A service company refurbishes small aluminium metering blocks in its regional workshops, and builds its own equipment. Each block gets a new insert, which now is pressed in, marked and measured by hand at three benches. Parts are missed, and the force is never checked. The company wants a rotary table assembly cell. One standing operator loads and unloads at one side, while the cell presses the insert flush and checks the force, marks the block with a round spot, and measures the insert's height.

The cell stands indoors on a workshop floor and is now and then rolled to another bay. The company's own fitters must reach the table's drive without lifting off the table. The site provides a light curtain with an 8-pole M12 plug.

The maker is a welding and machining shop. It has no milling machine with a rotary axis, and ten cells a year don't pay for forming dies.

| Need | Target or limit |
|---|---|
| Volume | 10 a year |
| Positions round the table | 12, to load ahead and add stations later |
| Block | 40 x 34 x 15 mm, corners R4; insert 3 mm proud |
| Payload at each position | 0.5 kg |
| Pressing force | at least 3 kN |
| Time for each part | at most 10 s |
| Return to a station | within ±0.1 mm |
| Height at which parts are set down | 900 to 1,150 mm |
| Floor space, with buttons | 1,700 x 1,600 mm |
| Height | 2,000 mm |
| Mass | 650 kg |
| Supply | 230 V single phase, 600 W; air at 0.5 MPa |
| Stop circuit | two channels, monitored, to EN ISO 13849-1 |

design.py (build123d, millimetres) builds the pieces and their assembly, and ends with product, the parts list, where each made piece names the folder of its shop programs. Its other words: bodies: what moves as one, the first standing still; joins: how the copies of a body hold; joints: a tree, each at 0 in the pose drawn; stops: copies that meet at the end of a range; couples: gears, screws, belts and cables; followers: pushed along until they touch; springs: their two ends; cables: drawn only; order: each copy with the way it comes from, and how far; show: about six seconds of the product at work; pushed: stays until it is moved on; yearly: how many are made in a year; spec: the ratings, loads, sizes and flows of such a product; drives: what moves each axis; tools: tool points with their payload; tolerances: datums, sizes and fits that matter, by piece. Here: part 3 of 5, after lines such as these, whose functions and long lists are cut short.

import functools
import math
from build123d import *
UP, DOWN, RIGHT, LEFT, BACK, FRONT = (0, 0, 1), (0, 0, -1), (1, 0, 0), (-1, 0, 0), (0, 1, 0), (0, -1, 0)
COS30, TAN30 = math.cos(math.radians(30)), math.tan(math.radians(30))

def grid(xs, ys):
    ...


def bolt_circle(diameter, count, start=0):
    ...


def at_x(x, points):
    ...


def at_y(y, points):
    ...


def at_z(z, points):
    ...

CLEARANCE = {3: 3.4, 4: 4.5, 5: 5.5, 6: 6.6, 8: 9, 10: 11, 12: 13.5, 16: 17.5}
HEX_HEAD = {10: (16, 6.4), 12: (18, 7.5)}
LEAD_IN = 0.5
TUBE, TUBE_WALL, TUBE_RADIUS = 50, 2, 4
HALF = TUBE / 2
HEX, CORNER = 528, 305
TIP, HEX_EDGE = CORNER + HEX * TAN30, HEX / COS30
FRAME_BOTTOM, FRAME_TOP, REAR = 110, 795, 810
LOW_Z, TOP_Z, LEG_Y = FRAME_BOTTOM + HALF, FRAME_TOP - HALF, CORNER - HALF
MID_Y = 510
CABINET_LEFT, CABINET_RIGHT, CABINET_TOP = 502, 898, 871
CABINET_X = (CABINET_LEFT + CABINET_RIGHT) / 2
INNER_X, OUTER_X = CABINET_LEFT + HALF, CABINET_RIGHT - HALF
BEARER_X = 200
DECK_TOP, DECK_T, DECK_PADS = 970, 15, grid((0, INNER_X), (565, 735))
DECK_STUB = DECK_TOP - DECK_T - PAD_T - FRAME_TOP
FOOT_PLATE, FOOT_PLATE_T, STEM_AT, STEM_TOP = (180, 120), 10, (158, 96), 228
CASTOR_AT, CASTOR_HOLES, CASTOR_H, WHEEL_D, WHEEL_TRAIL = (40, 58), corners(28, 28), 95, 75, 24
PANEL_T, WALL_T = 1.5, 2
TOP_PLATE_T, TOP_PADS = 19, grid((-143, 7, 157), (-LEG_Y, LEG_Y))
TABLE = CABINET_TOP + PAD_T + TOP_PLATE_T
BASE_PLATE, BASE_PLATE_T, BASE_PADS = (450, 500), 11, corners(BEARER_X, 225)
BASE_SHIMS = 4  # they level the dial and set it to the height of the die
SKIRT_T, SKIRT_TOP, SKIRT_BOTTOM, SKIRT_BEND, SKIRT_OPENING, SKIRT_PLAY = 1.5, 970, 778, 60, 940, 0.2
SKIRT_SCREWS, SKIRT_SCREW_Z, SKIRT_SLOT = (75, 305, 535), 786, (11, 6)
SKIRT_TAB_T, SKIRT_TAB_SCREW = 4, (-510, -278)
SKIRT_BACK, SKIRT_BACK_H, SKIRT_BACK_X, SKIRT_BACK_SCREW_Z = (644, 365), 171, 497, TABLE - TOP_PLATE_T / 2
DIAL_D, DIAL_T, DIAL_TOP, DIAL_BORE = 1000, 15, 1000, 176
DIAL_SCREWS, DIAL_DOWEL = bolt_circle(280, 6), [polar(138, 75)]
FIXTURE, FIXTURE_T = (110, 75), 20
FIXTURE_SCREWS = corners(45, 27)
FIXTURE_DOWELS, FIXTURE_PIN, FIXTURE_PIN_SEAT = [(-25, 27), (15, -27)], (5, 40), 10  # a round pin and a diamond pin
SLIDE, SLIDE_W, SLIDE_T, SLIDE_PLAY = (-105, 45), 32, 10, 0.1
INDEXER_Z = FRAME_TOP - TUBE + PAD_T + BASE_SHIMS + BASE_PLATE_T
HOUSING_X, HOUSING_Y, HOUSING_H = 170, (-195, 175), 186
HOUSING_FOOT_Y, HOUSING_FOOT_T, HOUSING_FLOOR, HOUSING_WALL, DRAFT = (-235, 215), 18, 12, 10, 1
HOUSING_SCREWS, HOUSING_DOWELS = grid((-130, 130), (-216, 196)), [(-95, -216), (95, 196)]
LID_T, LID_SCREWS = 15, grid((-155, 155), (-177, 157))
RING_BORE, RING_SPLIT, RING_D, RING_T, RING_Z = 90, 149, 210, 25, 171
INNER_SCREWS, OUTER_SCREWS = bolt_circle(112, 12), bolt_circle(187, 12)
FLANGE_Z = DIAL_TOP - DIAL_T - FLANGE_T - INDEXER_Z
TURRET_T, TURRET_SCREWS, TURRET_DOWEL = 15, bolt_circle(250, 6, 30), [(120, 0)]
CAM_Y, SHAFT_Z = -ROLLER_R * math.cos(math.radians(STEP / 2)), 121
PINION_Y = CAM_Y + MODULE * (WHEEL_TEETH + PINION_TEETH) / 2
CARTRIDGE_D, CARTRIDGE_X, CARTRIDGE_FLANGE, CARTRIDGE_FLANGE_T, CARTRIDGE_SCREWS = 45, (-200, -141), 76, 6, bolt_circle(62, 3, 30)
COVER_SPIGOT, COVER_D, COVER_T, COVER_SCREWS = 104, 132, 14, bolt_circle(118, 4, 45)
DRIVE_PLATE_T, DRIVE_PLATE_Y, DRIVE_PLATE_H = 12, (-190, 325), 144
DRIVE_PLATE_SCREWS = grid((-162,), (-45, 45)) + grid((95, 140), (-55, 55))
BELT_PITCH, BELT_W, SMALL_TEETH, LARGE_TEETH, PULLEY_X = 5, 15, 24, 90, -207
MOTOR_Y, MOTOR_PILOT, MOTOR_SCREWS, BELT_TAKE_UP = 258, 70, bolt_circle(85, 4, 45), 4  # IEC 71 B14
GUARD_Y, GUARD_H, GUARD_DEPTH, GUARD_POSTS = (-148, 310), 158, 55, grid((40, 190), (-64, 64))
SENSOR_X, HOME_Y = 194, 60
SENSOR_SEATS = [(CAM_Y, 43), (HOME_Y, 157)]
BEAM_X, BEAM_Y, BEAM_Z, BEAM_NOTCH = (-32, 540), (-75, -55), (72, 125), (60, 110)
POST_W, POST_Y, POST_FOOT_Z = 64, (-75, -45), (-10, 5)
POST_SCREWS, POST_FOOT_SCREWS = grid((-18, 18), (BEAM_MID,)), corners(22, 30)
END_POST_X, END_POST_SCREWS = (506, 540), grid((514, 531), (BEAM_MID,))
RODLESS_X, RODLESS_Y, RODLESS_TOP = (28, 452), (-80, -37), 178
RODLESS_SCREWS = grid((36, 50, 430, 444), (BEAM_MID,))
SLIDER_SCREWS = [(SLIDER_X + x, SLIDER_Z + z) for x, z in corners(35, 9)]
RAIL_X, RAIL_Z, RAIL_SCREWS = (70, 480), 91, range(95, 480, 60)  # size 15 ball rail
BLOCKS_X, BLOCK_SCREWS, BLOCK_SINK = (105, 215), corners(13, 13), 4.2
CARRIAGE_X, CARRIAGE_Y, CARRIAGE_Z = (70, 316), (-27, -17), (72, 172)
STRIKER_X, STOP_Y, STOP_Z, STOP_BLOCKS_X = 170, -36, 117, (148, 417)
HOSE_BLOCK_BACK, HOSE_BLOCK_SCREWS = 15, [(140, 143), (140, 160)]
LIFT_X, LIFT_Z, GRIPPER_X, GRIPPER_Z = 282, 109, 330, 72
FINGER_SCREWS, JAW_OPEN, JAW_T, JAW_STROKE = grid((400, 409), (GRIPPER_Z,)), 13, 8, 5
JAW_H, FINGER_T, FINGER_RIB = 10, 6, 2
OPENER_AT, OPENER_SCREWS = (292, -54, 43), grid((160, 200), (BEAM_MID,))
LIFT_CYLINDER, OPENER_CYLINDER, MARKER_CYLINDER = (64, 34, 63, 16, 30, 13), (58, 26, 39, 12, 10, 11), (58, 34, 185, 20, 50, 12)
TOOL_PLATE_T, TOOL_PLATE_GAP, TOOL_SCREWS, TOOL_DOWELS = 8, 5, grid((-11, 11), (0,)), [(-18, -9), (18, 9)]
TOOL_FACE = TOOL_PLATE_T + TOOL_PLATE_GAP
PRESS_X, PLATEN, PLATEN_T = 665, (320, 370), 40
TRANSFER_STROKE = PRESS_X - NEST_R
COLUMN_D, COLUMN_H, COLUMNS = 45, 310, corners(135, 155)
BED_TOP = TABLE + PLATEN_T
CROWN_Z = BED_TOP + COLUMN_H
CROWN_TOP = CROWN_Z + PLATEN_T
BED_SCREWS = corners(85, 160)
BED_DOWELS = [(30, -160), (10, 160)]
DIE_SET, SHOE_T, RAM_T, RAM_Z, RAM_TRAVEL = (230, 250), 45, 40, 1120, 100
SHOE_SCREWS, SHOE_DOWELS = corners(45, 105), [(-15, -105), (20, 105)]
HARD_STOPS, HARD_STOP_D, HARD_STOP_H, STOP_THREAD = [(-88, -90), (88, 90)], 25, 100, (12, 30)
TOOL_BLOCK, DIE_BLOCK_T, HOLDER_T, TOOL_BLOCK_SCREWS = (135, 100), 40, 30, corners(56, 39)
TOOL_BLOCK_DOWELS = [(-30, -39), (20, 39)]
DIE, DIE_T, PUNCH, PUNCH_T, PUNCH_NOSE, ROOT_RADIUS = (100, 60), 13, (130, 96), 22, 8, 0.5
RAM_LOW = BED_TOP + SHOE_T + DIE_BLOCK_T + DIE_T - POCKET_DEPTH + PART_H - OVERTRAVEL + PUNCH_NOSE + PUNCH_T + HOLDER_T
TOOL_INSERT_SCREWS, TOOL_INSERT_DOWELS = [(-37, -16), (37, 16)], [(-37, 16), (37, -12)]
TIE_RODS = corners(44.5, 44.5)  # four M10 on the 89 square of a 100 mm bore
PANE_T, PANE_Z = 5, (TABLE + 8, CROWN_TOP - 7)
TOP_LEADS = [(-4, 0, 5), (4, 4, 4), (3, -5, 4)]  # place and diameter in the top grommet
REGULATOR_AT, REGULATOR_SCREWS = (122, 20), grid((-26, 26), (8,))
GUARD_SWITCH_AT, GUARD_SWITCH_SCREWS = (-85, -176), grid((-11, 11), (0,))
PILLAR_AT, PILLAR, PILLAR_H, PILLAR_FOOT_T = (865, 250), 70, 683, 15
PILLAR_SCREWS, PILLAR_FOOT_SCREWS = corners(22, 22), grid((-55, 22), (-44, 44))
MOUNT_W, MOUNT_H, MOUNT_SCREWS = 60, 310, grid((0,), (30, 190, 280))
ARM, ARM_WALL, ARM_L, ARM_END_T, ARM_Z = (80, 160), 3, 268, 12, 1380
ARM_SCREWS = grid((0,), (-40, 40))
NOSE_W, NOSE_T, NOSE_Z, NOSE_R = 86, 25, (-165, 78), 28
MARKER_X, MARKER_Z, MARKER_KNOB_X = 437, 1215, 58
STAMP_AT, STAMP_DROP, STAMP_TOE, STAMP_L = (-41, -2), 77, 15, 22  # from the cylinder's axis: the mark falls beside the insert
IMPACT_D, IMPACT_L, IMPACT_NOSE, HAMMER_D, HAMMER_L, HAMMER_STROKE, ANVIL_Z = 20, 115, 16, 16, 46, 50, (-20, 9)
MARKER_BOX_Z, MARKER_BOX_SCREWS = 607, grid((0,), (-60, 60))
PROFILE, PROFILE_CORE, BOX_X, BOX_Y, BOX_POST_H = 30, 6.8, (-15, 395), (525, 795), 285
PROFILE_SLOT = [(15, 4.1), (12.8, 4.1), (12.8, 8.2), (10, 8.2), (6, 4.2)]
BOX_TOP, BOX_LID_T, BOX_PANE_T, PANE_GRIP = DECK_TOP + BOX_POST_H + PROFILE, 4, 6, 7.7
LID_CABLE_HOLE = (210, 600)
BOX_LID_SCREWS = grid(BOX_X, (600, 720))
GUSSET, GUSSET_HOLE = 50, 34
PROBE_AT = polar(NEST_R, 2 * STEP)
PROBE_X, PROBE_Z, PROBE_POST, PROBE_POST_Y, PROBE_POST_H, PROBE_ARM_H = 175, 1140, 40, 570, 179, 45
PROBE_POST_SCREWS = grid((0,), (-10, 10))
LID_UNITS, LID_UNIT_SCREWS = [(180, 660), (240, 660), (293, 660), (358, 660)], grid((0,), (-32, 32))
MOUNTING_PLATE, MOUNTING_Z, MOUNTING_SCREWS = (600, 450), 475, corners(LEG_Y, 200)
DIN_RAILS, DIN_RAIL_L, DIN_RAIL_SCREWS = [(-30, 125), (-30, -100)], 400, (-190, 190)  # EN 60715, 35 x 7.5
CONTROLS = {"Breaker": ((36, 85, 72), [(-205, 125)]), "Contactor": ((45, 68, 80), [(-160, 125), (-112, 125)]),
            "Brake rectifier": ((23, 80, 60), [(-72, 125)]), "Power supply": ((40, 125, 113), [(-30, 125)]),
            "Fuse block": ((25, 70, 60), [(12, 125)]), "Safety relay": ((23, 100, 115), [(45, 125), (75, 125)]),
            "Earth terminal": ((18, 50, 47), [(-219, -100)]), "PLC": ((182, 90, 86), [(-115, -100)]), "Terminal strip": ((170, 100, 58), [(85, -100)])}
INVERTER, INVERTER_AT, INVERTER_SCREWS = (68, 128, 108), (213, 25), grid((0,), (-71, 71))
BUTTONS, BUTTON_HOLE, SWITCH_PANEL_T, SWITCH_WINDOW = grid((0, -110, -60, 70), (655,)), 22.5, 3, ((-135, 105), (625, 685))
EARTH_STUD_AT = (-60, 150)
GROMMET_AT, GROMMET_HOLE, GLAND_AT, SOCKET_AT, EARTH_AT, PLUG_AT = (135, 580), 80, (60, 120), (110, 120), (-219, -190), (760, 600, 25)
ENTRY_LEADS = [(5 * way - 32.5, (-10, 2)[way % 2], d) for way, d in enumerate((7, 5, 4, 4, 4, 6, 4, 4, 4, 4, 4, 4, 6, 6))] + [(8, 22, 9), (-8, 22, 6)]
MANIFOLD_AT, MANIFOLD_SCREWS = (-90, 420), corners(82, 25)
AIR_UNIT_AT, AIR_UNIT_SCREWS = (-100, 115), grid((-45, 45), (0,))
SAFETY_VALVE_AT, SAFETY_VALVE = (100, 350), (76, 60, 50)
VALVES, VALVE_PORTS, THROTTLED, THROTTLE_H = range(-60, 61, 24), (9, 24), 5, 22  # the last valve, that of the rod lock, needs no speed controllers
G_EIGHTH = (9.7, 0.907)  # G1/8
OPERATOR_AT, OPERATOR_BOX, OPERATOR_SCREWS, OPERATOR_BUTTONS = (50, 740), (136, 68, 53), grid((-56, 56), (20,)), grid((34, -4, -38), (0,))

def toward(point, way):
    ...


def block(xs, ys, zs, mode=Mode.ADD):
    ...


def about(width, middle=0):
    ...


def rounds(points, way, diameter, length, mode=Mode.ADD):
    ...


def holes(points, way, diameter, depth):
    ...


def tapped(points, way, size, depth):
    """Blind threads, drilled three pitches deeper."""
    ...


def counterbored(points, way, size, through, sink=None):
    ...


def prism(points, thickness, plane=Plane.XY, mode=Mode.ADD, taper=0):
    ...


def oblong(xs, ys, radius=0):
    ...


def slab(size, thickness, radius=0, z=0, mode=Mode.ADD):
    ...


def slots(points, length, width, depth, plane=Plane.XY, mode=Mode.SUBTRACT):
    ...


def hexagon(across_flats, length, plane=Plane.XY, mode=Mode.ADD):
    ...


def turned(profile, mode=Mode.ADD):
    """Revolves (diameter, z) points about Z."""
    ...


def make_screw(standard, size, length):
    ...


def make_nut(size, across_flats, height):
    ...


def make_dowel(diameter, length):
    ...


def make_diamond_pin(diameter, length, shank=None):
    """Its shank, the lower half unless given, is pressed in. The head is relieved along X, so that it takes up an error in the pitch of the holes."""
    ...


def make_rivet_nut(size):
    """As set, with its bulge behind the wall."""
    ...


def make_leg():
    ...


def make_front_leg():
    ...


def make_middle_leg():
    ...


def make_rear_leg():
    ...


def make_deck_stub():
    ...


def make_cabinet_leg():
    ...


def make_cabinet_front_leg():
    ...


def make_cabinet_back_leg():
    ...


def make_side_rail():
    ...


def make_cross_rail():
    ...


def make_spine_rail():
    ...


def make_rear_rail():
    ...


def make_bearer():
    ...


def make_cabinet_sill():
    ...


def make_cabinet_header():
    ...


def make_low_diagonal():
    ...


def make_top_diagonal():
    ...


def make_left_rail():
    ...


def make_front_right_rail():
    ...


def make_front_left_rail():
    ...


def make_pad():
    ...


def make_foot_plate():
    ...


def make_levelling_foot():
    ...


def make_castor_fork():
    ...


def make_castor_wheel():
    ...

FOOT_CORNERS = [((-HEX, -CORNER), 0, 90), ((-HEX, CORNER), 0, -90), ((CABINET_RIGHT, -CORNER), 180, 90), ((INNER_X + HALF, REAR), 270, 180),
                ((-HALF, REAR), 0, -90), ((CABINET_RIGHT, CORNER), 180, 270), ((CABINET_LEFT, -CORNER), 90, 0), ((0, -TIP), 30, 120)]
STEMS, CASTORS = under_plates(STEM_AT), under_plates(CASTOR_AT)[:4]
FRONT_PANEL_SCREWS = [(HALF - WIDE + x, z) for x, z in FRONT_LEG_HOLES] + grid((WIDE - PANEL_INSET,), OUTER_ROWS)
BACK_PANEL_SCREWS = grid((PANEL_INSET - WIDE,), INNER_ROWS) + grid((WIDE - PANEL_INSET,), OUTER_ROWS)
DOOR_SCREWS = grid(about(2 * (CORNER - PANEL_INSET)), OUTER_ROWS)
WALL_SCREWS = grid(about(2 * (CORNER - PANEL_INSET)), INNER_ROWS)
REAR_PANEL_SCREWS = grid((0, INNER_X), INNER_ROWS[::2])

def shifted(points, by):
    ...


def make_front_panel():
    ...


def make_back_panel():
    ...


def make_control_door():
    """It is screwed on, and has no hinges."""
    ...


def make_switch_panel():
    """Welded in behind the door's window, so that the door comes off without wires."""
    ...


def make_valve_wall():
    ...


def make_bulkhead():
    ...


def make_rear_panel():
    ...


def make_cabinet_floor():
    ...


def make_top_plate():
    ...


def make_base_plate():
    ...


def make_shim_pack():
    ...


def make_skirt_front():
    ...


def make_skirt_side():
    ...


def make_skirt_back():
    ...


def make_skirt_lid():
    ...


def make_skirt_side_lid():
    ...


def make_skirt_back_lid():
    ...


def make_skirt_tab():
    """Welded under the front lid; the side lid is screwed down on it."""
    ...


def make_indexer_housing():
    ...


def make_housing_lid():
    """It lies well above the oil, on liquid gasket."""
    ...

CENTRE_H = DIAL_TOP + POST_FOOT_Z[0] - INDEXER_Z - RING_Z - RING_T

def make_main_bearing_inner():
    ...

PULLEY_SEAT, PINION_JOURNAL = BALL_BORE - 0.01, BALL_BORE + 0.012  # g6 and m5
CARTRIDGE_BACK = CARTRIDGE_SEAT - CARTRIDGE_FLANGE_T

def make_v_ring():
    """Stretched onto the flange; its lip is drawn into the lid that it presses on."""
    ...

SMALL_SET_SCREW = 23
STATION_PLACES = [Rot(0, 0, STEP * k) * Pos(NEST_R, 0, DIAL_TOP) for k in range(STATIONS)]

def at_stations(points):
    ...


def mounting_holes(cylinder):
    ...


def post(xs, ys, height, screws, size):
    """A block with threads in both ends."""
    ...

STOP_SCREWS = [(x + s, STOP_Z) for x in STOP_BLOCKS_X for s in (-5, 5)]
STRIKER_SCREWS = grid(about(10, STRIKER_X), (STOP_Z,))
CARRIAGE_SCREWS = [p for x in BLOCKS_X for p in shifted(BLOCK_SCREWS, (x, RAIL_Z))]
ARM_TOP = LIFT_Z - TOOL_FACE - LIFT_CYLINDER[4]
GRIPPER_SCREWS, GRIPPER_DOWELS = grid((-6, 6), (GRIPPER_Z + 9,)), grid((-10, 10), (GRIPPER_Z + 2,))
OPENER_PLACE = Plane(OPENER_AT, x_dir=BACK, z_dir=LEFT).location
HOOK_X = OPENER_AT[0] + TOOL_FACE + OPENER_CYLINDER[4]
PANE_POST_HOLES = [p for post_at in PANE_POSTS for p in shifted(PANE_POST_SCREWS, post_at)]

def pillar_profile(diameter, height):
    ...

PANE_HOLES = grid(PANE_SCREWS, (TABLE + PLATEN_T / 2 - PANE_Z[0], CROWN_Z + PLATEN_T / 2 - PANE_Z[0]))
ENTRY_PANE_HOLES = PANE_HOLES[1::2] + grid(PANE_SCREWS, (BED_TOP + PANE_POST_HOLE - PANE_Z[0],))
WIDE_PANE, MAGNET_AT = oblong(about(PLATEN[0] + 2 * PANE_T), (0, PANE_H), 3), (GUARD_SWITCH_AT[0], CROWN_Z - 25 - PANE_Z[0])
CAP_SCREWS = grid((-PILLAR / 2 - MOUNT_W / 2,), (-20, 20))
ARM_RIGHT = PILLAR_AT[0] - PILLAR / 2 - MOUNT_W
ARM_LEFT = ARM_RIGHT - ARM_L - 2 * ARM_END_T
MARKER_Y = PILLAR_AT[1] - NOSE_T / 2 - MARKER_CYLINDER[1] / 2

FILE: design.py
def make_marker_nose():
    with BuildPart() as part:
        prism([(-NOSE_W + 10, NOSE_Z[0], 3), (0, NOSE_Z[0]), (0, NOSE_Z[1]), (-NOSE_W, NOSE_Z[1], NOSE_R), (-NOSE_W, -60)], NOSE_T, Plane.XZ.offset(-NOSE_T / 2))
        counterbored(at_x(-NOSE_W, ARM_SCREWS), RIGHT, 10, NOSE_W, 47)
        tapped(at_y(-NOSE_T / 2, shifted(mounting_holes(MARKER_CYLINDER), (MARKER_X - ARM_LEFT, MARKER_Z - ARM_Z))), BACK, 4, 12)
    return part.part


def make_stamp_holder():
    toe, ledge = STAMP_AT[0] - 14, STAMP_TOE - STAMP_DROP
    with BuildPart() as part:
        prism([(toe, -STAMP_DROP), (30, -STAMP_DROP), (30, 0), (-23, 0), (-23, ledge, 7), (toe, ledge)], 30, Plane.XZ.offset(-15))
        counterbored(at_z(-STAMP_DROP, TOOL_SCREWS), UP, 5, STAMP_DROP, STAMP_DROP - 43)
        holes([(*STAMP_AT, -STAMP_DROP)], UP, IMPACT_NOSE, STAMP_TOE)
    return part.part


def make_impact_marker():
    """From the shoulder that bears on the holder. Air throws the hammer onto the anvil, and a spring inside lifts it again."""
    seat, top = ANVIL_Z[1] - 4, ANVIL_Z[1] + HAMMER_STROKE + HAMMER_L
    with BuildPart() as part:
        turned([(12.1, -STAMP_TOE), (IMPACT_NOSE - 1, -STAMP_TOE), (IMPACT_NOSE, LEAD_IN - STAMP_TOE), (IMPACT_NOSE, 0), (IMPACT_D, 0), (IMPACT_D, IMPACT_L - 8),
                (9, IMPACT_L - 8), (9, IMPACT_L + 10), (0, IMPACT_L + 10), (0, top), (HAMMER_D, top), (HAMMER_D, seat), (12.1, seat)])
        hexagon(17, 8, Plane.XY.offset(IMPACT_L - 8))
    return part.part


def make_marker_anvil():
    """It holds the stamp, and gives way as the stamp lands on the workpiece."""
    low, high = ANVIL_Z
    with BuildPart() as part:
        turned([(0, low), (12, low), (12, high - 4), (HAMMER_D - 0.1, high - 4), (HAMMER_D - 0.1, high), (0, high)])
        holes([(0, 0, low)], UP, 8, 16)
    return part.part


def make_marker_hammer():
    with BuildPart() as part:
        turned(pillar_profile(HAMMER_D - 0.1, HAMMER_L))
    return part.part


STAMP_PROFILE = [(0, -STAMP_L), (8, -STAMP_L), (16, 10 - STAMP_L), (16, 0), (8, 0), (8, 13), (6, 14), (0, 14)]


def make_stamp():
    with BuildPart() as part:
        turned(STAMP_PROFILE)
    return part.part


def make_marker_box():
    """The valves of the marker's feed and hammer, and their timer, in a case."""
    with BuildPart() as part:
        slab((68, 150), 40, 4)
        block(about(68), about(1.5, 8), (38, 40), Mode.SUBTRACT)
        counterbored(at_z(40, MARKER_BOX_SCREWS), DOWN, 4, 40, 37)
    return part.part


# ---------------------------------------------------------------- rear box and probe station

def profile_outline():
    """The 30 x 30 section with four 8 mm slots."""
    side = [(x, -y) for x, y in PROFILE_SLOT] + PROFILE_SLOT[::-1] + [(15, 14), (14, 15)]
    return [p for c, s in ((1, 0), (0, 1), (-1, 0), (0, -1)) for p in [(x * c - y * s, x * s + y * c) for x, y in side]]


def profile(length):
    prism(profile_outline(), length)
    holes([(0, 0, 0)], UP, PROFILE_CORE, length)


BOX_W, BOX_D = BOX_X[1] - BOX_X[0], BOX_Y[1] - BOX_Y[0]


def make_box_post():
    with BuildPart() as part:
        profile(BOX_POST_H)
        holes([(0, 0, 0), (0, 0, BOX_POST_H - 20)], UP, 8, 20)
    return part.part


def make_box_rail():
    with BuildPart() as part:
        profile(BOX_W + PROFILE)
        holes(at_y(-PROFILE / 2, grid((0,), (PROFILE / 2, BOX_W + PROFILE / 2))), BACK, 8.2, PROFILE)
    return part.part


def make_box_tie():
    with BuildPart() as part:
        profile(BOX_D - PROFILE)
    return part.part


def box_pane(span, height):
    with BuildPart() as part:
        prism(oblong(about(span - PROFILE + 2 * PANE_GRIP), (0, height), 2), BOX_PANE_T, Plane.XY.offset(-BOX_PANE_T / 2))
    return part.part


def make_glazing_strip():
    """It lines the slot on +X of a post."""
    (face, half), floor = PROFILE_SLOT[0], PROFILE_SLOT[-1][0]
    with BuildPart() as part:
        block((floor, face), (-half, half), (0, BOX_POST_H))
        block((floor + 1, face), about(BOX_PANE_T - 0.4), (0, BOX_POST_H), Mode.SUBTRACT)
    return part.part


def make_box_back_pane():
    return box_pane(BOX_W, BOX_POST_H + PANE_GRIP + 1)


def make_box_side_pane():
    return box_pane(BOX_D, BOX_POST_H - 0.3)


LID_UNIT_HOLES = [p for unit in LID_UNITS for p in shifted(LID_UNIT_SCREWS, unit)]


def make_box_lid():
    with BuildPart() as part:
        prism(oblong(about(BOX_W + PROFILE, sum(BOX_X) / 2), about(BOX_D + PROFILE, sum(BOX_Y) / 2), 2), BOX_LID_T)
        holes(at_z(0, grid(BOX_X, BOX_Y)), UP, CLEARANCE[8], BOX_LID_T)
        holes(at_z(0, BOX_LID_SCREWS), UP, CLEARANCE[6], BOX_LID_T)
        holes(at_z(0, LID_UNIT_HOLES), UP, 4, BOX_LID_T)
        holes([(*LID_CABLE_HOLE, 0)], UP, 30, BOX_LID_T)
    return part.part


def make_gusset():
    with BuildPart() as part:
        prism([(0, 0), (GUSSET, 0), (GUSSET, 6), (6, GUSSET), (0, GUSSET)], 28, Plane.XY.offset(-14))
        block((5, GUSSET), (5, GUSSET), about(22), Mode.SUBTRACT)
        holes([(GUSSET_HOLE, 0, 0)], BACK, CLEARANCE[6], 5)
        holes([(0, GUSSET_HOLE, 0)], RIGHT, CLEARANCE[6], 5)
    return part.part


def make_slot_nut():
    """z = 0 is the face of the profile."""
    with BuildPart() as part:
        prism([(-3.9, -0.5), (-3.9, -2.2), (-7.8, -2.2), (-7.8, -4.8), (-4.6, -8), (4.6, -8), (7.8, -4.8), (7.8, -2.2), (3.9, -2.2), (3.9, -0.5)], 18, Plane.YZ.offset(-9))
        holes([(0, 0, 0)], DOWN, 6, 8)
    return part.part


def make_probe_post():
    return post(about(PROBE_POST), about(PROBE_POST), PROBE_POST_H, PROBE_POST_SCREWS, 8)


def make_probe_arm():
    face = PROBE_AT[1] + LIFT_CYLINDER[1] / 2 - PROBE_POST_Y
    with BuildPart() as part:
        block(about(PROBE_POST), (face, PROBE_POST / 2), (0, PROBE_ARM_H))
        counterbored(at_z(PROBE_ARM_H, PROBE_POST_SCREWS), DOWN, 8, PROBE_ARM_H)
        tapped(at_y(face, shifted(mounting_holes(LIFT_CYLINDER), (0, PROBE_Z - DECK_TOP - PROBE_POST_H))), BACK, 4, 12)
    return part.part


def make_probe_holder():
    reach = PROBE_AT[0] - PROBE_X
    with BuildPart() as part:
        prism(oblong((-25, reach + 15), about(30), 5), 12)
        counterbored(at_z(0, TOOL_SCREWS), UP, 5, 12)
        holes([(reach, 0, 0)], UP, 12, 12)
    return part.part


def make_contact_gauge():
    with BuildPart() as part:
        turned([(0, -53), (5, -53, 2), (5, -22), (9, -22), (9, -14), (12, -14), (12, 0), (18, 0), (18, 75), (10, 80), (10, 90), (0, 90)])
    return part.part


def lid_unit_foot(width):
    slab((width, 76), 3, 3)
    holes(at_z(0, LID_UNIT_SCREWS), UP, CLEARANCE[4], 3)


def make_probe_valve():
    with BuildPart() as part:
        lid_unit_foot(50)
        slab((50, 50), 45, 4)
        rounds([(-30, 0, 50)], RIGHT, 20, 72)
    return part.part


def make_gauge_amplifier():
    with BuildPart() as part:
        lid_unit_foot(56)
        slab((56, 50), 26, 3)
    return part.part


def make_rear_stop_button():
    with BuildPart() as part:
        lid_unit_foot(36)
        turned([(0, 0), (30, 0), (30, 28), (18, 28), (18, 42), (30, 42), (30, 54, 6), (0, 54)])
    return part.part

def make_signal_lamp():
    with BuildPart() as part:
        lid_unit_foot(60)
        turned([(0, 0), (54, 0), (54, 22), (50, 22), (50, 60, 5), (0, 60)])
    return part.part


# ---------------------------------------------------------------- controls

def make_din_rail():
    with BuildPart() as part:
        half = [(13.5, 0), (13.5, 6.5), (17.5, 6.5), (17.5, 7.5), (12.5, 7.5), (12.5, 1)]
        prism(half + [(-y, z) for y, z in half[::-1]], DIN_RAIL_L, Plane.YZ.offset(-DIN_RAIL_L / 2))
        holes(at_z(0, grid(DIN_RAIL_SCREWS, (0,))), UP, CLEARANCE[4], 1)
    return part.part


def make_rail_unit(size):
    """A case that clips on the rail, with a step for the terminals above and below."""
    width, height, depth = size
    with BuildPart() as part:
        block(about(width), about(height), (4, 0.75 * depth))
        block(about(width), about(0.55 * height), (4, depth))
        block(about(width), about(35), (6.5, 7.5), Mode.SUBTRACT)
        block(about(width), about(32), (4, 6.5), Mode.SUBTRACT)
    return part.part


def make_inverter():
    with BuildPart() as part:
        slab(INVERTER[:2], INVERTER[2], 3)
        slab((INVERTER[0], INVERTER[1] + 28), 3, 3)
        holes(at_z(0, INVERTER_SCREWS), UP, CLEARANCE[4], 3)
    return part.part


def make_button(head, height):
    with BuildPart() as part:
        turned([(0, -14), (22, -14), (22, 0), (30, 0), (30, 8), (22, 8), (22, height - 10), (head, height - 10), (head, height, 2), (0, height)])
    return part.part


def make_contact_block(side, depth):
    with BuildPart() as part:
        slab((side, side), depth, 3)
        holes([(0, 0, 0)], UP, 22, 15)
    return part.part


def make_earth_lug():
    with BuildPart() as part:
        slots([(0, 0)], 10, 9, 1, mode=Mode.ADD)
        block(about(4), (0, 8), (0, 1))
        rounds([(0, 7, 3)], BACK, 5, 10)
        holes([(0, 0, 0)], UP, 4.3, 1)
    return part.part


def make_operator_station():
    length, width, depth = OPERATOR_BOX
    with BuildPart() as part:
        slab((length, width), depth, 5)
        holes(at_z(depth, OPERATOR_BUTTONS), DOWN, 22, 15)
        counterbored(at_z(depth, OPERATOR_SCREWS), DOWN, 5, depth, depth - 3)
    return part.part


def make_curtain_socket():
    with BuildPart() as part:
        turned([(0, -12), (16, -12), (16, 12), (11, 12), (11, 4), (0, 4)])
        hexagon(20, 4)
    return part.part


def make_mains_plug():
    with BuildPart() as part:
        turned([(0, 0), (20, 0), (30, 25), (50, 40), (50, 85), (43, 85), (43, 120), (39, 120), (39, 88), (0, 88)])  # IEC 60309, 16 A
        rounds(at_z(88, bolt_circle(17.5, 3)), UP, 5, 28)
    return part.part


def make_gland(bore):
    with BuildPart() as part:
        turned([(bore, -8), (12, -8), (12, 5.5), (16.7, 5.5), (16.7, 16), (12, 22), (bore, 22)])
        hexagon(15, 3.5)
        holes([(0, 0, 0)], UP, bore, 4)
    return part.part


def make_grommet(hole, bore, wall):
    lip = hole + 8
    with BuildPart() as part:
        turned([(bore, -3), (lip, -3), (lip, 0), (hole, 0), (hole, wall), (lip, wall), (lip, wall + 3), (bore, wall + 3)])
    return part.part


def make_sealing_grommet():
    """Its membrane grips each lead in a hole of its own."""
    with BuildPart() as part:
        add(make_grommet(GROMMET_HOLE, 0, WALL_T))
        for x, y, diameter in ENTRY_LEADS:
            holes([(x, y, -3)], UP, diameter, WALL_T + 6)
    return part.part


def make_sealing_plug():
    with BuildPart() as part:
        turned([(0, 0), (18, 0), (20, 3), (20, TOP_PLATE_T), (28, TOP_PLATE_T), (28, TOP_PLATE_T + 3), (0, TOP_PLATE_T + 3)])
        for x, y, diameter in TOP_LEADS:
            holes([(x, y, 0)], UP, diameter, TOP_PLATE_T + 3)
    return part.part


MANIFOLD_PORTS = at_y(35, grid([-x for x in VALVES[:THROTTLED]], VALVE_PORTS))


def make_valve_manifold():
    with BuildPart() as part:
        slab((176, 70), 3, 3)
        block(about(150), about(70), (0, 33))
        for x in VALVES:
            block(about(20, x), (-55, 35), (33, 51))
        holes(at_z(0, MANIFOLD_SCREWS), UP, CLEARANCE[4], 3)
        holes(MANIFOLD_PORTS, FRONT, G_EIGHTH[0], 8)
    return part.part


def make_speed_controller():
    with BuildPart() as part:
        turned([(0, -7), (G_EIGHTH[0], -7), (G_EIGHTH[0], 0), (13, 0), (13, 14), (11, 14), (11, THROTTLE_H), (0, THROTTLE_H)])
        rounds([(0, 0, 8)], BACK, 7, 13)
    return part.part


def make_safety_valve():
    """Two spools in series, each with a switch, and their silencer."""
    with BuildPart() as part:
        slab((104, 30), 3, 3)
        slab(SAFETY_VALVE[:2], SAFETY_VALVE[2], 3)
        rounds([(-22, -SAFETY_VALVE[1] / 2, 34)], FRONT, 22, 40)
        holes(at_z(0, AIR_UNIT_SCREWS), UP, CLEARANCE[4], 3)
    return part.part


def make_air_unit():
    """Shut-off, filter regulator and pressure switch on one bracket."""
    with BuildPart() as part:
        slab((104, 30), 3, 3)
        block(about(76), about(36), (0, 54))
        rounds([(0, -18, 32)], FRONT, 36, 70)
        rounds([(0, 18, 32)], BACK, 28, 12)
        rounds([(-38, 0, 42)], LEFT, 32, 14)
        holes(at_z(0, AIR_UNIT_SCREWS), UP, CLEARANCE[4], 3)
    return part.part


# ---------------------------------------------------------------- places

HERE = Location()
ALONG_Y = Rot(0, 0, 90)
DIAGONAL_PLACE = Pos(TUBE - HEX, CORNER) * Rot(0, 0, 30)
REAR_LEFT, FRONT_LEFT, FRONT_RIGHT = DIAGONAL_PLACE, Rot(180, 0, 0) * DIAGONAL_PLACE, Rot(0, 0, 180) * DIAGONAL_PLACE
FLIP = Rot(180, 0, 0)
PLATE_Z = FRAME_BOTTOM - FOOT_PLATE_T
FOOT_PLACES = [Pos(*at, PLATE_Z) * Rot(0, 0, a) * (HERE if b > a else Pos(0, 0, FOOT_PLATE_T) * FLIP) for at, a, b in FOOT_CORNERS]


def facing_front(x, y, z):
    return Pos(x, y, z) * Plane.XZ.location


def facing_right(x, y, z):
    return Pos(x, y, z) * Plane.YZ.location


def skirt_place(x, y, angle):
    return Pos(x, y, SKIRT_TOP - SKIRT_T) * Rot(0, 0, angle) * Rot(-90, 0, 0)


def shaft_place(y):
    """z runs along the shaft, x points up."""
    return Plane((0, y, INDEXER_Z + SHAFT_Z), x_dir=UP, z_dir=RIGHT).location


FRONT_PANEL, BACK_PANEL = facing_front(CABINET_X, -CORNER, FRAME_BOTTOM), facing_front(CABINET_X, CORNER + PANEL_T, FRAME_BOTTOM)
DOOR, VALVE_WALL = facing_right(CABINET_RIGHT, 0, FRAME_BOTTOM), facing_right(CABINET_LEFT - WALL_T, 0, FRAME_BOTTOM)
SWITCH_PANEL = DOOR * Pos(0, 0, -TUBE_RADIUS - SWITCH_PANEL_T)
FLOOR = Pos(CABINET_X, 0, FRAME_BOTTOM + TUBE)
REAR_PANEL, MOUNTING = facing_front(0, REAR + PANEL_T, FRAME_BOTTOM), facing_right(INNER_X + HALF, 0, MOUNTING_Z)
MANIFOLD, AIR_UNIT, DUMP_VALVE = (VALVE_WALL * Pos(*at) * Rot(0, 180, 0) for at in (MANIFOLD_AT, AIR_UNIT_AT, SAFETY_VALVE_AT))
OPERATOR = Plane((-HEX, *OPERATOR_AT), x_dir=FRONT, z_dir=LEFT).location
EARTH_STUD = FLOOR * Pos(*EARTH_STUD_AT)
SKIRT_PLACES = [skirt_place(0, -TIP - SKIRT_PLAY, -30), skirt_place(-HEX, CORNER, -150), skirt_place(SKIRT_BACK_X, TIP - SKIRT_BACK_X * TAN30, 90)]
INDEXER, ON_DIAL = Pos(0, 0, INDEXER_Z), Pos(0, 0, DIAL_TOP)
CAMSHAFT, CARTRIDGE, MOTOR = shaft_place(CAM_Y), shaft_place(PINION_Y), shaft_place(MOTOR_Y)
PINION = CARTRIDGE * Rot(0, 0, 90)
DRIVE_PLATE = facing_right(-HOUSING_X - DRIVE_PLATE_T, 0, INDEXER_Z + SHAFT_Z)
SET_SCREWS = [CAMSHAFT * toward((16, 0, SENSOR_X), RIGHT), PINION * toward((-PULLEY_SEAT / 2 - 6, 0, PULLEY_X - 6), LEFT), MOTOR * toward((15, 0, PULLEY_X + SMALL_SET_SCREW), RIGHT)]
SENSOR_BRACKETS = [INDEXER * Pos(HOUSING_X, y, z) for y, z in SENSOR_SEATS]
SENSORS = [INDEXER * Pos(SENSOR_X, y, z) for y, z in SENSOR_SEATS]
SLIDE_Z = FIXTURE_T - SLIDE_T + SLIDE_PLAY
LIFT, GRIPPER, OPENER = ON_DIAL * Pos(LIFT_X, 0, LIFT_Z), ON_DIAL * Pos(GRIPPER_X, 0, GRIPPER_Z), ON_DIAL * OPENER_PLACE
ABSORBERS = [ON_DIAL * toward((STRIKER_X - 10, STOP_Y, STOP_Z), LEFT), ON_DIAL * toward((STRIKER_X + 10 + TRANSFER_STROKE, STOP_Y, STOP_Z), RIGHT)]
BED, SHOE, CROWN, CYLINDER, RAM = (Pos(PRESS_X, 0, z) for z in (TABLE, BED_TOP, CROWN_Z, CROWN_TOP, RAM_Z))
DIE_BLOCK, HOLDER = SHOE * Pos(0, 0, SHOE_T), RAM * FLIP
PANES = [Pos(PRESS_X, 0, PANE_Z[0]) * Rot(0, 0, a) * facing_front(0, -PLATEN[k % 2 == 0] / 2, 0) for k, a in enumerate((0, 90, 180, 270))]
PILLAR_FOOT = Pos(*PILLAR_AT, TABLE)
PILLAR_TOP = PILLAR_FOOT * Pos(0, 0, PILLAR_FOOT_T + PILLAR_H)
MARKER_BOX = PILLAR_FOOT * facing_front(0, -PILLAR / 2, PILLAR_FOOT_T + MARKER_BOX_Z)
NOSE, MARKER, PROBE = Pos(ARM_LEFT, PILLAR_AT[1], ARM_Z), Pos(MARKER_X, MARKER_Y, MARKER_Z), Pos(PROBE_X, PROBE_AT[1], PROBE_Z)
PROBE_STAND = Pos(PROBE_X, PROBE_POST_Y, DECK_TOP)
IMPACT = MARKER * Pos(*STAMP_AT, STAMP_TOE - STAMP_DROP - TOOL_FACE)
LID_TOP = BOX_TOP + BOX_LID_T
GLAZED_SLOTS = [Pos(*at, DECK_TOP) * Rot(0, 0, a) for at, angles in zip(grid(BOX_X, BOX_Y), ((90,), (270, 0), (90,), (270, 180))) for a in angles]
GUSSETS = [Plane((x + side * PROFILE / 2, BOX_Y[0], BOX_TOP - PROFILE), x_dir=(side, 0, 0), z_dir=(0, side, 0)).location for x, side in zip(BOX_X, (1, -1))]
GUSSET_SEATS = [g * Plane(at, x_dir=along, z_dir=way).location for at, along, way in (((GUSSET_HOLE, 0, 0), RIGHT, BACK), ((0, GUSSET_HOLE, 0), BACK, RIGHT)) for g in GUSSETS]


def heads(place, points, way):
    return [place * toward(p, way) for p in points]


CAP, BUTTON, BOLT = "ISO4762", "ISO7380", "ISO4017"
FLANGE_BOLT, FLANGE_BUTTON = "DIN6921", "ISO7380-2"  # over oversize holes and slots
# Each set of screws: standard, size, length and where their heads bear.
# Those of the indexer and of all that moves, and the set screws, go in with medium thread lock.
SCREWS = {
    "Castor screw": (CAP, 6, 12, heads(HERE, at_z(PLATE_Z - 3, [p for c in CASTORS for p in shifted(CASTOR_HOLES, c)]), DOWN)),
    "Base plate screw": (FLANGE_BOLT, 10, 25, heads(INDEXER, at_z(0, BASE_PADS), UP)),
    "Housing screw": (CAP, 12, 30, heads(INDEXER, at_z(HOUSING_FOOT_T, HOUSING_SCREWS), UP)),
    "Cover screw": (CAP, 6, 25, heads(CAMSHAFT, at_z(HOUSING_X + COVER_T, COVER_SCREWS), UP)),
    "Drive plate screw": (CAP, 6, 20, heads(DRIVE_PLATE, at_z(0, DRIVE_PLATE_SCREWS), DOWN)),
    "Cartridge screw": (CAP, 6, 30, heads(CARTRIDGE, at_z(CARTRIDGE_BACK, CARTRIDGE_SCREWS), DOWN)),
    "Motor screw": (FLANGE_BUTTON, 6, 20, heads(DRIVE_PLATE, at_z(0, shifted(MOTOR_SCREWS, (MOTOR_Y, 0))), DOWN)),
    "Belt guard screw": (BUTTON, 4, 8, heads(DRIVE_PLATE, at_z(-GUARD_DEPTH - PANEL_T, GUARD_POSTS), DOWN)),
    "Outer ring screw": (CAP, 8, 30, heads(INDEXER, at_z(RING_Z + 9, OUTER_SCREWS), DOWN)),
    "Turret screw with thread lock": (CAP, 8, 20, heads(INDEXER, at_z(FLANGE_Z - TURRET_T + 9, TURRET_SCREWS), DOWN)),
    "Centre screw": (CAP, 8, 50, heads(INDEXER, at_z(RING_Z + RING_T + CENTRE_H - 9, INNER_SCREWS), UP)),
    "Housing lid screw": (CAP, 8, 30, heads(INDEXER, at_z(HOUSING_H + LID_T, LID_SCREWS), UP)),
    "Bracket screw": (CAP, 5, 45, [h for b in SENSOR_BRACKETS for h in heads(b, at_x(SENSOR_X - HOUSING_X + 12, grid((-14, 14), (0,))), RIGHT)]),
    "Home target screw": (CAP, 6, 12, heads(ON_DIAL, [(SENSOR_X, HOME_Y, -DIAL_T)], DOWN)),
    "Dial screw": (CAP, 8, 30, heads(ON_DIAL, at_z(-6, DIAL_SCREWS), UP)),
    "Fixture screw": (CAP, 6, 45, heads(ON_DIAL, at_z(2 * FIXTURE_T - 7, at_stations(FIXTURE_SCREWS)), UP)),
    "Skirt screw": (BUTTON, 5, 12, [wall * Rot(0, -bend, 0) * toward((side * s, SKIRT_TOP - SKIRT_T - SKIRT_SCREW_Z, -SKIRT_T), DOWN)
                                    for wall in SKIRT_PLACES[:2] for bend, side in ((0, -1), (SKIRT_BEND, 1)) for s in SKIRT_SCREWS]),
    "Back skirt screw": (BUTTON, 5, 12, heads(SKIRT_PLACES[2], [(-s, SKIRT_TOP - SKIRT_T - SKIRT_BACK_SCREW_Z, 0) for s in SKIRT_SCREWS], UP)),
    "Skirt lid screw": (BUTTON, 5, 12, heads(HERE, [(*SKIRT_TAB_SCREW, SKIRT_TOP)], UP)),
    "Station screw": (BUTTON, 5, 12, heads(OPERATOR, at_z(3, OPERATOR_SCREWS), UP)),
    "Top plate screw": (CAP, 10, 20, heads(Pos(CABINET_X, 0, TABLE), at_z(-10, TOP_PADS), UP)),
    "Front panel screw": (BUTTON, 4, 12, heads(FRONT_PANEL, at_z(PANEL_T, FRONT_PANEL_SCREWS), UP)),
    "Back panel screw": (BUTTON, 4, 12, heads(BACK_PANEL, at_z(0, BACK_PANEL_SCREWS), DOWN)),
    "Door screw": (BUTTON, 4, 12, heads(DOOR, at_z(PANEL_T, DOOR_SCREWS), UP)),
    "Wall screw": (BUTTON, 4, 12, heads(VALVE_WALL, at_z(0, WALL_SCREWS), DOWN)),
    "Rear panel screw": (BUTTON, 4, 12, heads(REAR_PANEL, at_z(0, REAR_PANEL_SCREWS), DOWN)),
    "Mounting screw": (BUTTON, 4, 12, heads(MOUNTING, at_z(WALL_T, MOUNTING_SCREWS), UP)),
    "DIN rail screw": (BUTTON, 4, 12, heads(MOUNTING, at_z(WALL_T + 1, [(x + s, y) for x, y in DIN_RAILS for s in DIN_RAIL_SCREWS]), UP)),
    "Inverter screw": (BUTTON, 4, 12, heads(MOUNTING, at_z(WALL_T + 3, shifted(INVERTER_SCREWS, INVERTER_AT)), UP)),
    "Earth screw": (BUTTON, 4, 12, heads(MOUNTING, at_z(WALL_T + 1, [EARTH_AT]), UP)),
    "Earth stud": (CAP, 4, 12, heads(EARTH_STUD, [(0, 0, -0.5)], DOWN)),
    "Valve screw": (BUTTON, 4, 12, heads(MANIFOLD, at_z(3, MANIFOLD_SCREWS), UP) + [h for unit in (AIR_UNIT, DUMP_VALVE) for h in heads(unit, at_z(3, AIR_UNIT_SCREWS), UP)]),
    "Post screw": (CAP, 6, 20, heads(ON_DIAL, at_z(POST_FOOT_Z[0] + 7, POST_SCREWS), DOWN)),
    "Post foot screw": (CAP, 6, 16, heads(ON_DIAL, at_z(POST_FOOT_Z[1] - 7, POST_FOOT_SCREWS), UP)),
    "End post screw": (CAP, 6, 45, heads(HERE, at_z(TABLE + 7, END_POST_SCREWS), DOWN)),
    "Pane post screw": (CAP, 6, 45, heads(BED, at_z(7, PANE_POST_HOLES), DOWN)),
    "Beam screw": (CAP, 6, 20, heads(ON_DIAL, at_z(BEAM_Z[1] - 7, POST_SCREWS), UP)),
    "Beam end screw": (CAP, 6, 55, heads(ON_DIAL, at_z(BEAM_Z[1] - 7, END_POST_SCREWS), UP)),
    "Rail screw": (CAP, 4, 20, heads(ON_DIAL, at_y(BEAM_Y[1] + 10, grid(RAIL_SCREWS, (RAIL_Z,))), BACK)),
    "Rodless screw": (CAP, 5, 55, heads(ON_DIAL, at_z(RODLESS_TOP - 6, RODLESS_SCREWS), UP)),
    "Stop block screw": (CAP, 4, 20, heads(ON_DIAL, at_y(BEAM_Y[0] + 5, STOP_SCREWS), FRONT)),
    "Striker screw": (CAP, 4, 12, heads(ON_DIAL, at_y(CARRIAGE_Y[1] - 5, STRIKER_SCREWS), BACK)),
    "Carriage screw": (CAP, 4, 10, heads(ON_DIAL, at_y(CARRIAGE_Y[1] - BLOCK_SINK, CARRIAGE_SCREWS), BACK)),
    "Slider screw": (CAP, 5, 10, heads(ON_DIAL, at_y(CARRIAGE_Y[1] - 6, SLIDER_SCREWS), BACK)),
    "Hose block screw": (CAP, 4, 40, heads(ON_DIAL, at_y(HOSE_BLOCK_BACK, HOSE_BLOCK_SCREWS), BACK)),
    "Lift screw": (CAP, 4, 40, heads(LIFT, at_y(LIFT_CYLINDER[1] / 2, mounting_holes(LIFT_CYLINDER)), BACK)),
    "Arm screw": (CAP, 5, 12, heads(ON_DIAL, at_z(ARM_TOP - 5, shifted(TOOL_SCREWS, (LIFT_X, 0))), DOWN)),
    "Gripper screw": (CAP, 5, 16, heads(ON_DIAL, at_x(GRIPPER_X - 10, GRIPPER_SCREWS), LEFT)),
    "Finger screw": (CAP, 4, 12, heads(ON_DIAL, at_y(JAW_OPEN + JAW_T + FINGER_T, FINGER_SCREWS), BACK) + heads(ON_DIAL, at_y(-JAW_OPEN - JAW_T - FINGER_T, FINGER_SCREWS), FRONT)),
    "Opener bracket screw": (CAP, 6, 40, heads(ON_DIAL, at_z(42, OPENER_SCREWS), DOWN)),
    "Opener screw": (CAP, 4, 35, heads(OPENER, at_y(OPENER_CYLINDER[1] / 2, mounting_holes(OPENER_CYLINDER)), BACK)),
    "Hook screw": (CAP, 5, 16, heads(ON_DIAL, at_x(HOOK_X + 8, shifted(TOOL_SCREWS, OPENER_AT[1:])), RIGHT)),
    "Bed screw": (CAP, 10, 45, heads(BED, at_z(PLATEN_T - 11, BED_SCREWS), UP)),
    "Column screw": (CAP, 16, 45, heads(BED, at_z(17, COLUMNS), DOWN)),
    "Crown screw": (CAP, 16, 45, heads(CROWN, at_z(PLATEN_T - 17, COLUMNS), UP)),
    "Cylinder screw": (CAP, 10, 45, heads(CROWN, at_z(11, TIE_RODS), DOWN)),
    "Shoe screw": (CAP, 10, 50, heads(SHOE, at_z(SHOE_T - 11, SHOE_SCREWS), UP)),
    "Hard stop screw": (CAP, 8, 50, heads(SHOE, at_z(9, HARD_STOPS), DOWN)),
    "Stop screw": (BOLT, 12, 35, heads(Pos(PRESS_X, 0, RAM_LOW), at_z(-HEX_HEAD[12][1], HARD_STOPS), UP)),
    "Die block screw": (CAP, 6, 45, heads(DIE_BLOCK, at_z(DIE_BLOCK_T - 7, TOOL_BLOCK_SCREWS), UP)),
    "Die screw": (CAP, 6, 16, heads(DIE_BLOCK, at_z(DIE_BLOCK_T + DIE_T - 7, TOOL_INSERT_SCREWS), UP)),
    "Holder screw": (CAP, 6, 35, heads(HOLDER, at_z(HOLDER_T - 7, TOOL_BLOCK_SCREWS), UP)),
    "Punch screw": (CAP, 6, 25, heads(HOLDER, at_z(HOLDER_T + PUNCH_T - 7, TOOL_INSERT_SCREWS), UP)),
    "Regulator screw": (BUTTON, 4, 8, heads(CYLINDER, at_z(3, shifted(REGULATOR_SCREWS, REGULATOR_AT)), UP)),
    "Guard switch screw": (CAP, 4, 20, heads(CROWN, at_z(-13, shifted(GUARD_SWITCH_SCREWS, GUARD_SWITCH_AT)), DOWN)),
    "Magnet screw": (BUTTON, 4, 12, heads(PANES[0], at_z(PANE_T, shifted(GUARD_SWITCH_SCREWS, MAGNET_AT)), UP)),
    "Pane screw": (BUTTON, 5, 12, [h for k, pane in enumerate(PANES) for h in heads(pane, at_z(PANE_T, PANE_HOLES if k < 3 else ENTRY_PANE_HOLES), UP)]),
    "Pillar screw": (CAP, 8, 20, heads(PILLAR_FOOT, at_z(9, PILLAR_SCREWS), DOWN)),
    "Pillar foot screw": (CAP, 8, 30, heads(PILLAR_FOOT, at_z(PILLAR_FOOT_T, PILLAR_FOOT_SCREWS), UP)),
    "Mount screw": (CAP, 8, 70, heads(PILLAR_TOP, at_x(PILLAR / 2 - 14, shifted(MOUNT_SCREWS, (0, -MOUNT_H))), RIGHT)),
    "Marker arm screw": (CAP, 10, 60, heads(NOSE, at_x(ARM_RIGHT - ARM_LEFT + MOUNT_W - 11, ARM_SCREWS), RIGHT)),
    "Nose screw": (CAP, 10, 50, heads(NOSE, at_x(47 - NOSE_W, ARM_SCREWS), LEFT)),
    "Pillar cap screw": (CAP, 6, 20, heads(PILLAR_TOP, at_z(10, CAP_SCREWS), UP)),
    "Marker box screw": (CAP, 4, 10, heads(MARKER_BOX, at_z(3, MARKER_BOX_SCREWS), UP)),
    "Marker screw": (CAP, 4, 40, heads(MARKER, at_y(-MARKER_CYLINDER[1] / 2, mounting_holes(MARKER_CYLINDER)), FRONT)),
    "Stamp holder screw": (CAP, 5, 50, heads(MARKER, at_z(-TOOL_FACE - 43, TOOL_SCREWS), DOWN)),
    "Deck screw": (FLANGE_BOLT, 10, 25, heads(HERE, at_z(DECK_TOP, DECK_PADS), UP)),
    "Box post screw": (CAP, 8, 20, heads(HERE, at_z(DECK_TOP - DECK_T + 9, grid(BOX_X, BOX_Y) + shifted(PROBE_POST_SCREWS, (PROBE_X, PROBE_POST_Y))), DOWN)),
    "Box corner screw": (BUTTON, 8, 50, heads(HERE, at_z(LID_TOP, grid(BOX_X, BOX_Y)), UP)),
    "Box lid screw": (BUTTON, 6, 12, heads(HERE, at_z(LID_TOP, BOX_LID_SCREWS), UP)),
    "Gusset screw": (BUTTON, 6, 12, [seat * Pos(0, 0, 5) for seat in GUSSET_SEATS]),
    "Lid unit screw": (BUTTON, 4, 8, heads(HERE, at_z(LID_TOP + 3, LID_UNIT_HOLES), UP)),
    "Probe arm screw": (CAP, 8, 50, heads(PROBE_STAND, at_z(PROBE_POST_H + PROBE_ARM_H - 9, PROBE_POST_SCREWS), UP)),
    "Probe screw": (CAP, 4, 40, heads(PROBE, at_y(-LIFT_CYLINDER[1] / 2, mounting_holes(LIFT_CYLINDER)), FRONT)),
    "Probe holder screw": (CAP, 5, 12, heads(PROBE, at_z(-TOOL_FACE - 6, TOOL_SCREWS), DOWN)),
}


def under(name, grip, holders, start=0):
    """The rivet nuts of a set of screws: each with the copy that holds it, and its place."""
    return [(holder, head * Pos(0, 0, -grip)) for holder, head in zip(holders, SCREWS[name][3][start:])]


INNER_FRONT, INNER_BACK, OUTER_FRONT, OUTER_BACK = ["Cabinet front leg-1"], ["Cabinet back leg-1"], ["Cabinet leg-1"], ["Cabinet leg-2"]
RIVETED = {
    4: under("Front panel screw", PANEL_T, 4 * INNER_FRONT + 3 * OUTER_FRONT) + under("Back panel screw", PANEL_T, 3 * INNER_BACK + 3 * OUTER_BACK)
    + under("Door screw", PANEL_T, 3 * OUTER_FRONT + 3 * OUTER_BACK) + under("Wall screw", WALL_T, 3 * INNER_FRONT + 3 * INNER_BACK)
    + under("Rear panel screw", PANEL_T, 2 * ["Rear leg-1"] + 2 * ["Rear leg-2"]) + under("Mounting screw", WALL_T, 2 * INNER_FRONT + 2 * INNER_BACK)
    + under("DIN rail screw", 1, 4 * ["Mounting plate-1"]) + under("Inverter screw", 3, 2 * ["Mounting plate-1"]) + under("Earth screw", 1, ["Mounting plate-1"])
    + under("Valve screw", 3, 8 * ["Valve wall-1"]),
    5: under("Skirt screw", SKIRT_T + SKIRT_PLAY * COS30, 3 * ["Front left rail-1"] + 3 * ["Front right rail-1"])
    + under("Skirt screw", SKIRT_T, 3 * ["Top diagonal-1"] + 3 * ["Left rail-1"], 6) + under("Station screw", 3, 2 * ["Left rail-1"]),
}


def copies(piece, places):
    return [place * piece for place in places]


def spots(place, points):
    return [place * Pos(*p) for p in points]


def screws(name):
    return copies(make_screw(*SCREWS[name][:3]), SCREWS[name][3])


def pinned(place, pair, z, way=UP):
    """The places of a dowel and of the diamond pin whose relief points at it. They start at z and stand out this way."""
    line = Vector(pair[1]) - Vector(pair[0])
    return [place * Plane((*p, z), x_dir=line, z_dir=way).location for p in pair]


HOUSING_PINS, BED_PINS, SHOE_PINS = pinned(INDEXER, HOUSING_DOWELS, 19, DOWN), pinned(BED, BED_DOWELS, -16), pinned(SHOE, SHOE_DOWELS, -16)
DIE_BLOCK_PINS, HOLDER_PINS = pinned(DIE_BLOCK, TOOL_BLOCK_DOWELS, -16), pinned(HOLDER, TOOL_BLOCK_DOWELS, -16)
TURRET_PINS, DIAL_PINS = pinned(INDEXER, [(0, 0), *TURRET_DOWEL], FLANGE_Z + 17, DOWN), pinned(ON_DIAL, [(0, 0), *DIAL_DOWEL], -31)
ARM_PINS, GRIPPER_PINS = pinned(ON_DIAL * Pos(LIFT_X, 0), TOOL_DOWELS, ARM_TOP - 9), pinned(facing_right(GRIPPER_X, 0, DIAL_TOP), GRIPPER_DOWELS, -9)
FIXTURE_PINS = [pinned(place, FIXTURE_DOWELS, -FIXTURE_PIN_SEAT) for place in STATION_PLACES]


def rivet_nuts(size):
    return copies(make_rivet_nut(size), [place for _, place in RIVETED[size]])


def controls(name):
    return copies(make_rail_unit(CONTROLS[name][0]), spots(MOUNTING, at_z(WALL_T, CONTROLS[name][1])))

if __name__ == "__main__":
    assembly = Compound(children=[
        *copies(make_foot_plate(), FOOT_PLACES),  # Foot plate
        *copies(make_leg(), spots(HERE, at_z(FRAME_BOTTOM, grid((HALF - HEX,), (-LEG_Y, LEG_Y))))),  # Leg
        Pos(0, HALF * TAN30 + HALF - TIP, FRAME_BOTTOM) * make_front_leg(),  # Front leg-1
        Pos(0, MID_Y, FRAME_BOTTOM + TUBE) * make_middle_leg(),  # Middle leg-1
        *copies(make_rear_leg(), spots(HERE, at_z(FRAME_BOTTOM, grid((0, INNER_X), (REAR - HALF,))))),  # Rear leg
        *copies(make_cabinet_leg(), [Pos(OUTER_X, -LEG_Y, FRAME_BOTTOM), Pos(OUTER_X, LEG_Y, FRAME_BOTTOM) * ALONG_Y]),  # Cabinet leg
        Pos(INNER_X, -LEG_Y, FRAME_BOTTOM) * make_cabinet_front_leg(),  # Cabinet front leg-1
        Pos(INNER_X, LEG_Y, FRAME_BOTTOM) * make_cabinet_back_leg(),  # Cabinet back leg-1
        *copies(make_side_rail(), [Pos(x, TUBE - CORNER, z) * ALONG_Y for z, x in [(LOW_Z, HALF - HEX), *grid((LOW_Z, CABINET_TOP - HALF), (INNER_X, OUTER_X))]]),  # Side rail
        Pos(HALF - HEX, TUBE - CORNER, TOP_Z) * ALONG_Y * make_left_rail(),  # Left rail-1
        *copies(make_cross_rail(), spots(HERE, at_x(TUBE - HEX, grid((-LEG_Y, LEG_Y), (LOW_Z, TOP_Z))))),  # Cross rail
        *copies(make_spine_rail(), [Pos(x, CORNER, z) * ALONG_Y for x, z in grid((0, INNER_X), (LOW_Z, TOP_Z))]),  # Spine rail
        *copies(make_rear_rail(), spots(HERE, at_x(HALF, [(MID_Y, LOW_Z), (REAR - HALF, LOW_Z), (REAR - HALF, TOP_Z)]))),  # Rear rail
        *copies(make_low_diagonal(), [Pos(0, 0, LOW_Z) * place for place in (REAR_LEFT, FRONT_LEFT, FRONT_RIGHT)]),  # Low diagonal
        Pos(0, 0, TOP_Z) * REAR_LEFT * make_top_diagonal(),  # Top diagonal-1
        Pos(0, 0, TOP_Z) * FRONT_LEFT * make_front_left_rail(),  # Front left rail-1
        Pos(0, 0, TOP_Z) * FRONT_RIGHT * make_front_right_rail(),  # Front right rail-1
        *copies(make_bearer(), [Pos(x, -CORNER, TOP_Z - TUBE) * ALONG_Y for x in (-BEARER_X, BEARER_X)]),  # Bearer
        *copies(make_cabinet_sill(), spots(HERE, at_x(INNER_X + HALF, grid((-LEG_Y, LEG_Y), (LOW_Z,))))),  # Cabinet sill
        *copies(make_cabinet_header(), spots(HERE, at_x(CABINET_LEFT, grid((-LEG_Y, LEG_Y), (CABINET_TOP - HALF,))))),  # Cabinet header
        FLOOR * make_cabinet_floor(),  # Cabinet floor-1
        *copies(make_deck_stub(), spots(HERE, at_z(FRAME_TOP, DECK_PADS))),  # Deck stub
        *copies(make_pad(), spots(HERE, at_z(FRAME_TOP - TUBE, BASE_PADS) + at_z(FRAME_TOP + DECK_STUB, DECK_PADS) + at_z(CABINET_TOP, shifted(TOP_PADS, (CABINET_X, 0))))),  # Pad
        *copies(make_levelling_foot(), spots(HERE, STEMS)),  # Levelling foot
        *copies(make_nut(16, 24, 8), spots(HERE, at_z(PLATE_Z - 8, STEMS))),  # Foot nut
        *copies(make_castor_fork(), spots(HERE, at_z(PLATE_Z, CASTORS))),  # Castor fork
        *copies(make_castor_wheel(), [toward((x, y - WHEEL_TRAIL, PLATE_Z - CASTOR_H + WHEEL_D / 2), RIGHT) for x, y in CASTORS]),  # Castor wheel
        FRONT_PANEL * make_front_panel(),  # Front panel-1
        BACK_PANEL * make_back_panel(),  # Back panel-1
        DOOR * make_control_door(),  # Control door-1
        SWITCH_PANEL * make_switch_panel(),  # Switch panel-1
        *rivet_nuts(4),  # Panel rivet nut
        *rivet_nuts(5),  # Skirt rivet nut
        VALVE_WALL * make_valve_wall(),  # Valve wall-1
        VALVE_WALL * make_bulkhead(),  # Bulkhead-1
        REAR_PANEL * make_rear_panel(),  # Rear panel-1
        Pos(CABINET_X, 0, TABLE - TOP_PLATE_T) * make_top_plate(),  # Top plate-1
        SKIRT_PLACES[0] * make_skirt_front(),  # Skirt front-1
        SKIRT_PLACES[1] * make_skirt_side(),  # Skirt side-1
        SKIRT_PLACES[2] * make_skirt_back(),  # Skirt back-1
        Pos(0, 0, SKIRT_TOP - SKIRT_T) * make_skirt_lid(),  # Skirt lid-1
        Pos(0, 0, SKIRT_TOP - SKIRT_T) * make_skirt_side_lid(),  # Skirt side lid-1
        Pos(0, 0, SKIRT_TOP - SKIRT_T) * make_skirt_back_lid(),  # Skirt back lid-1
        Pos(*SKIRT_TAB_SCREW, SKIRT_TOP - SKIRT_T - SKIRT_TAB_T) * make_skirt_tab(),  # Skirt tab-1

        *copies(make_shim_pack(), spots(INDEXER, at_z(-BASE_PLATE_T - BASE_SHIMS, BASE_PADS))),  # Shim pack
        INDEXER * Pos(0, 0, -BASE_PLATE_T) * make_base_plate(),  # Base plate-1
        INDEXER * make_indexer_housing(),  # Indexer housing-1
        HOUSING_PINS[0] * make_dowel(8, 30),  # Housing dowel-1
        *copies(make_diamond_pin(8, 30), [pins[1] for pins in (HOUSING_PINS, TURRET_PINS, BED_PINS, SHOE_PINS, DIE_BLOCK_PINS, HOLDER_PINS)]),  # Diamond pin
        INDEXER * Pos(0, 0, HOUSING_H) * make_housing_lid(),  # Housing lid-1
        INDEXER * Pos(0, 0, HOUSING_H + LID_T) * make_v_ring(),  # V-ring seal-1
        INDEXER * Pos(0, 0, RING_Z) * make_main_bearing_inner(),  # Main bearing inner-1
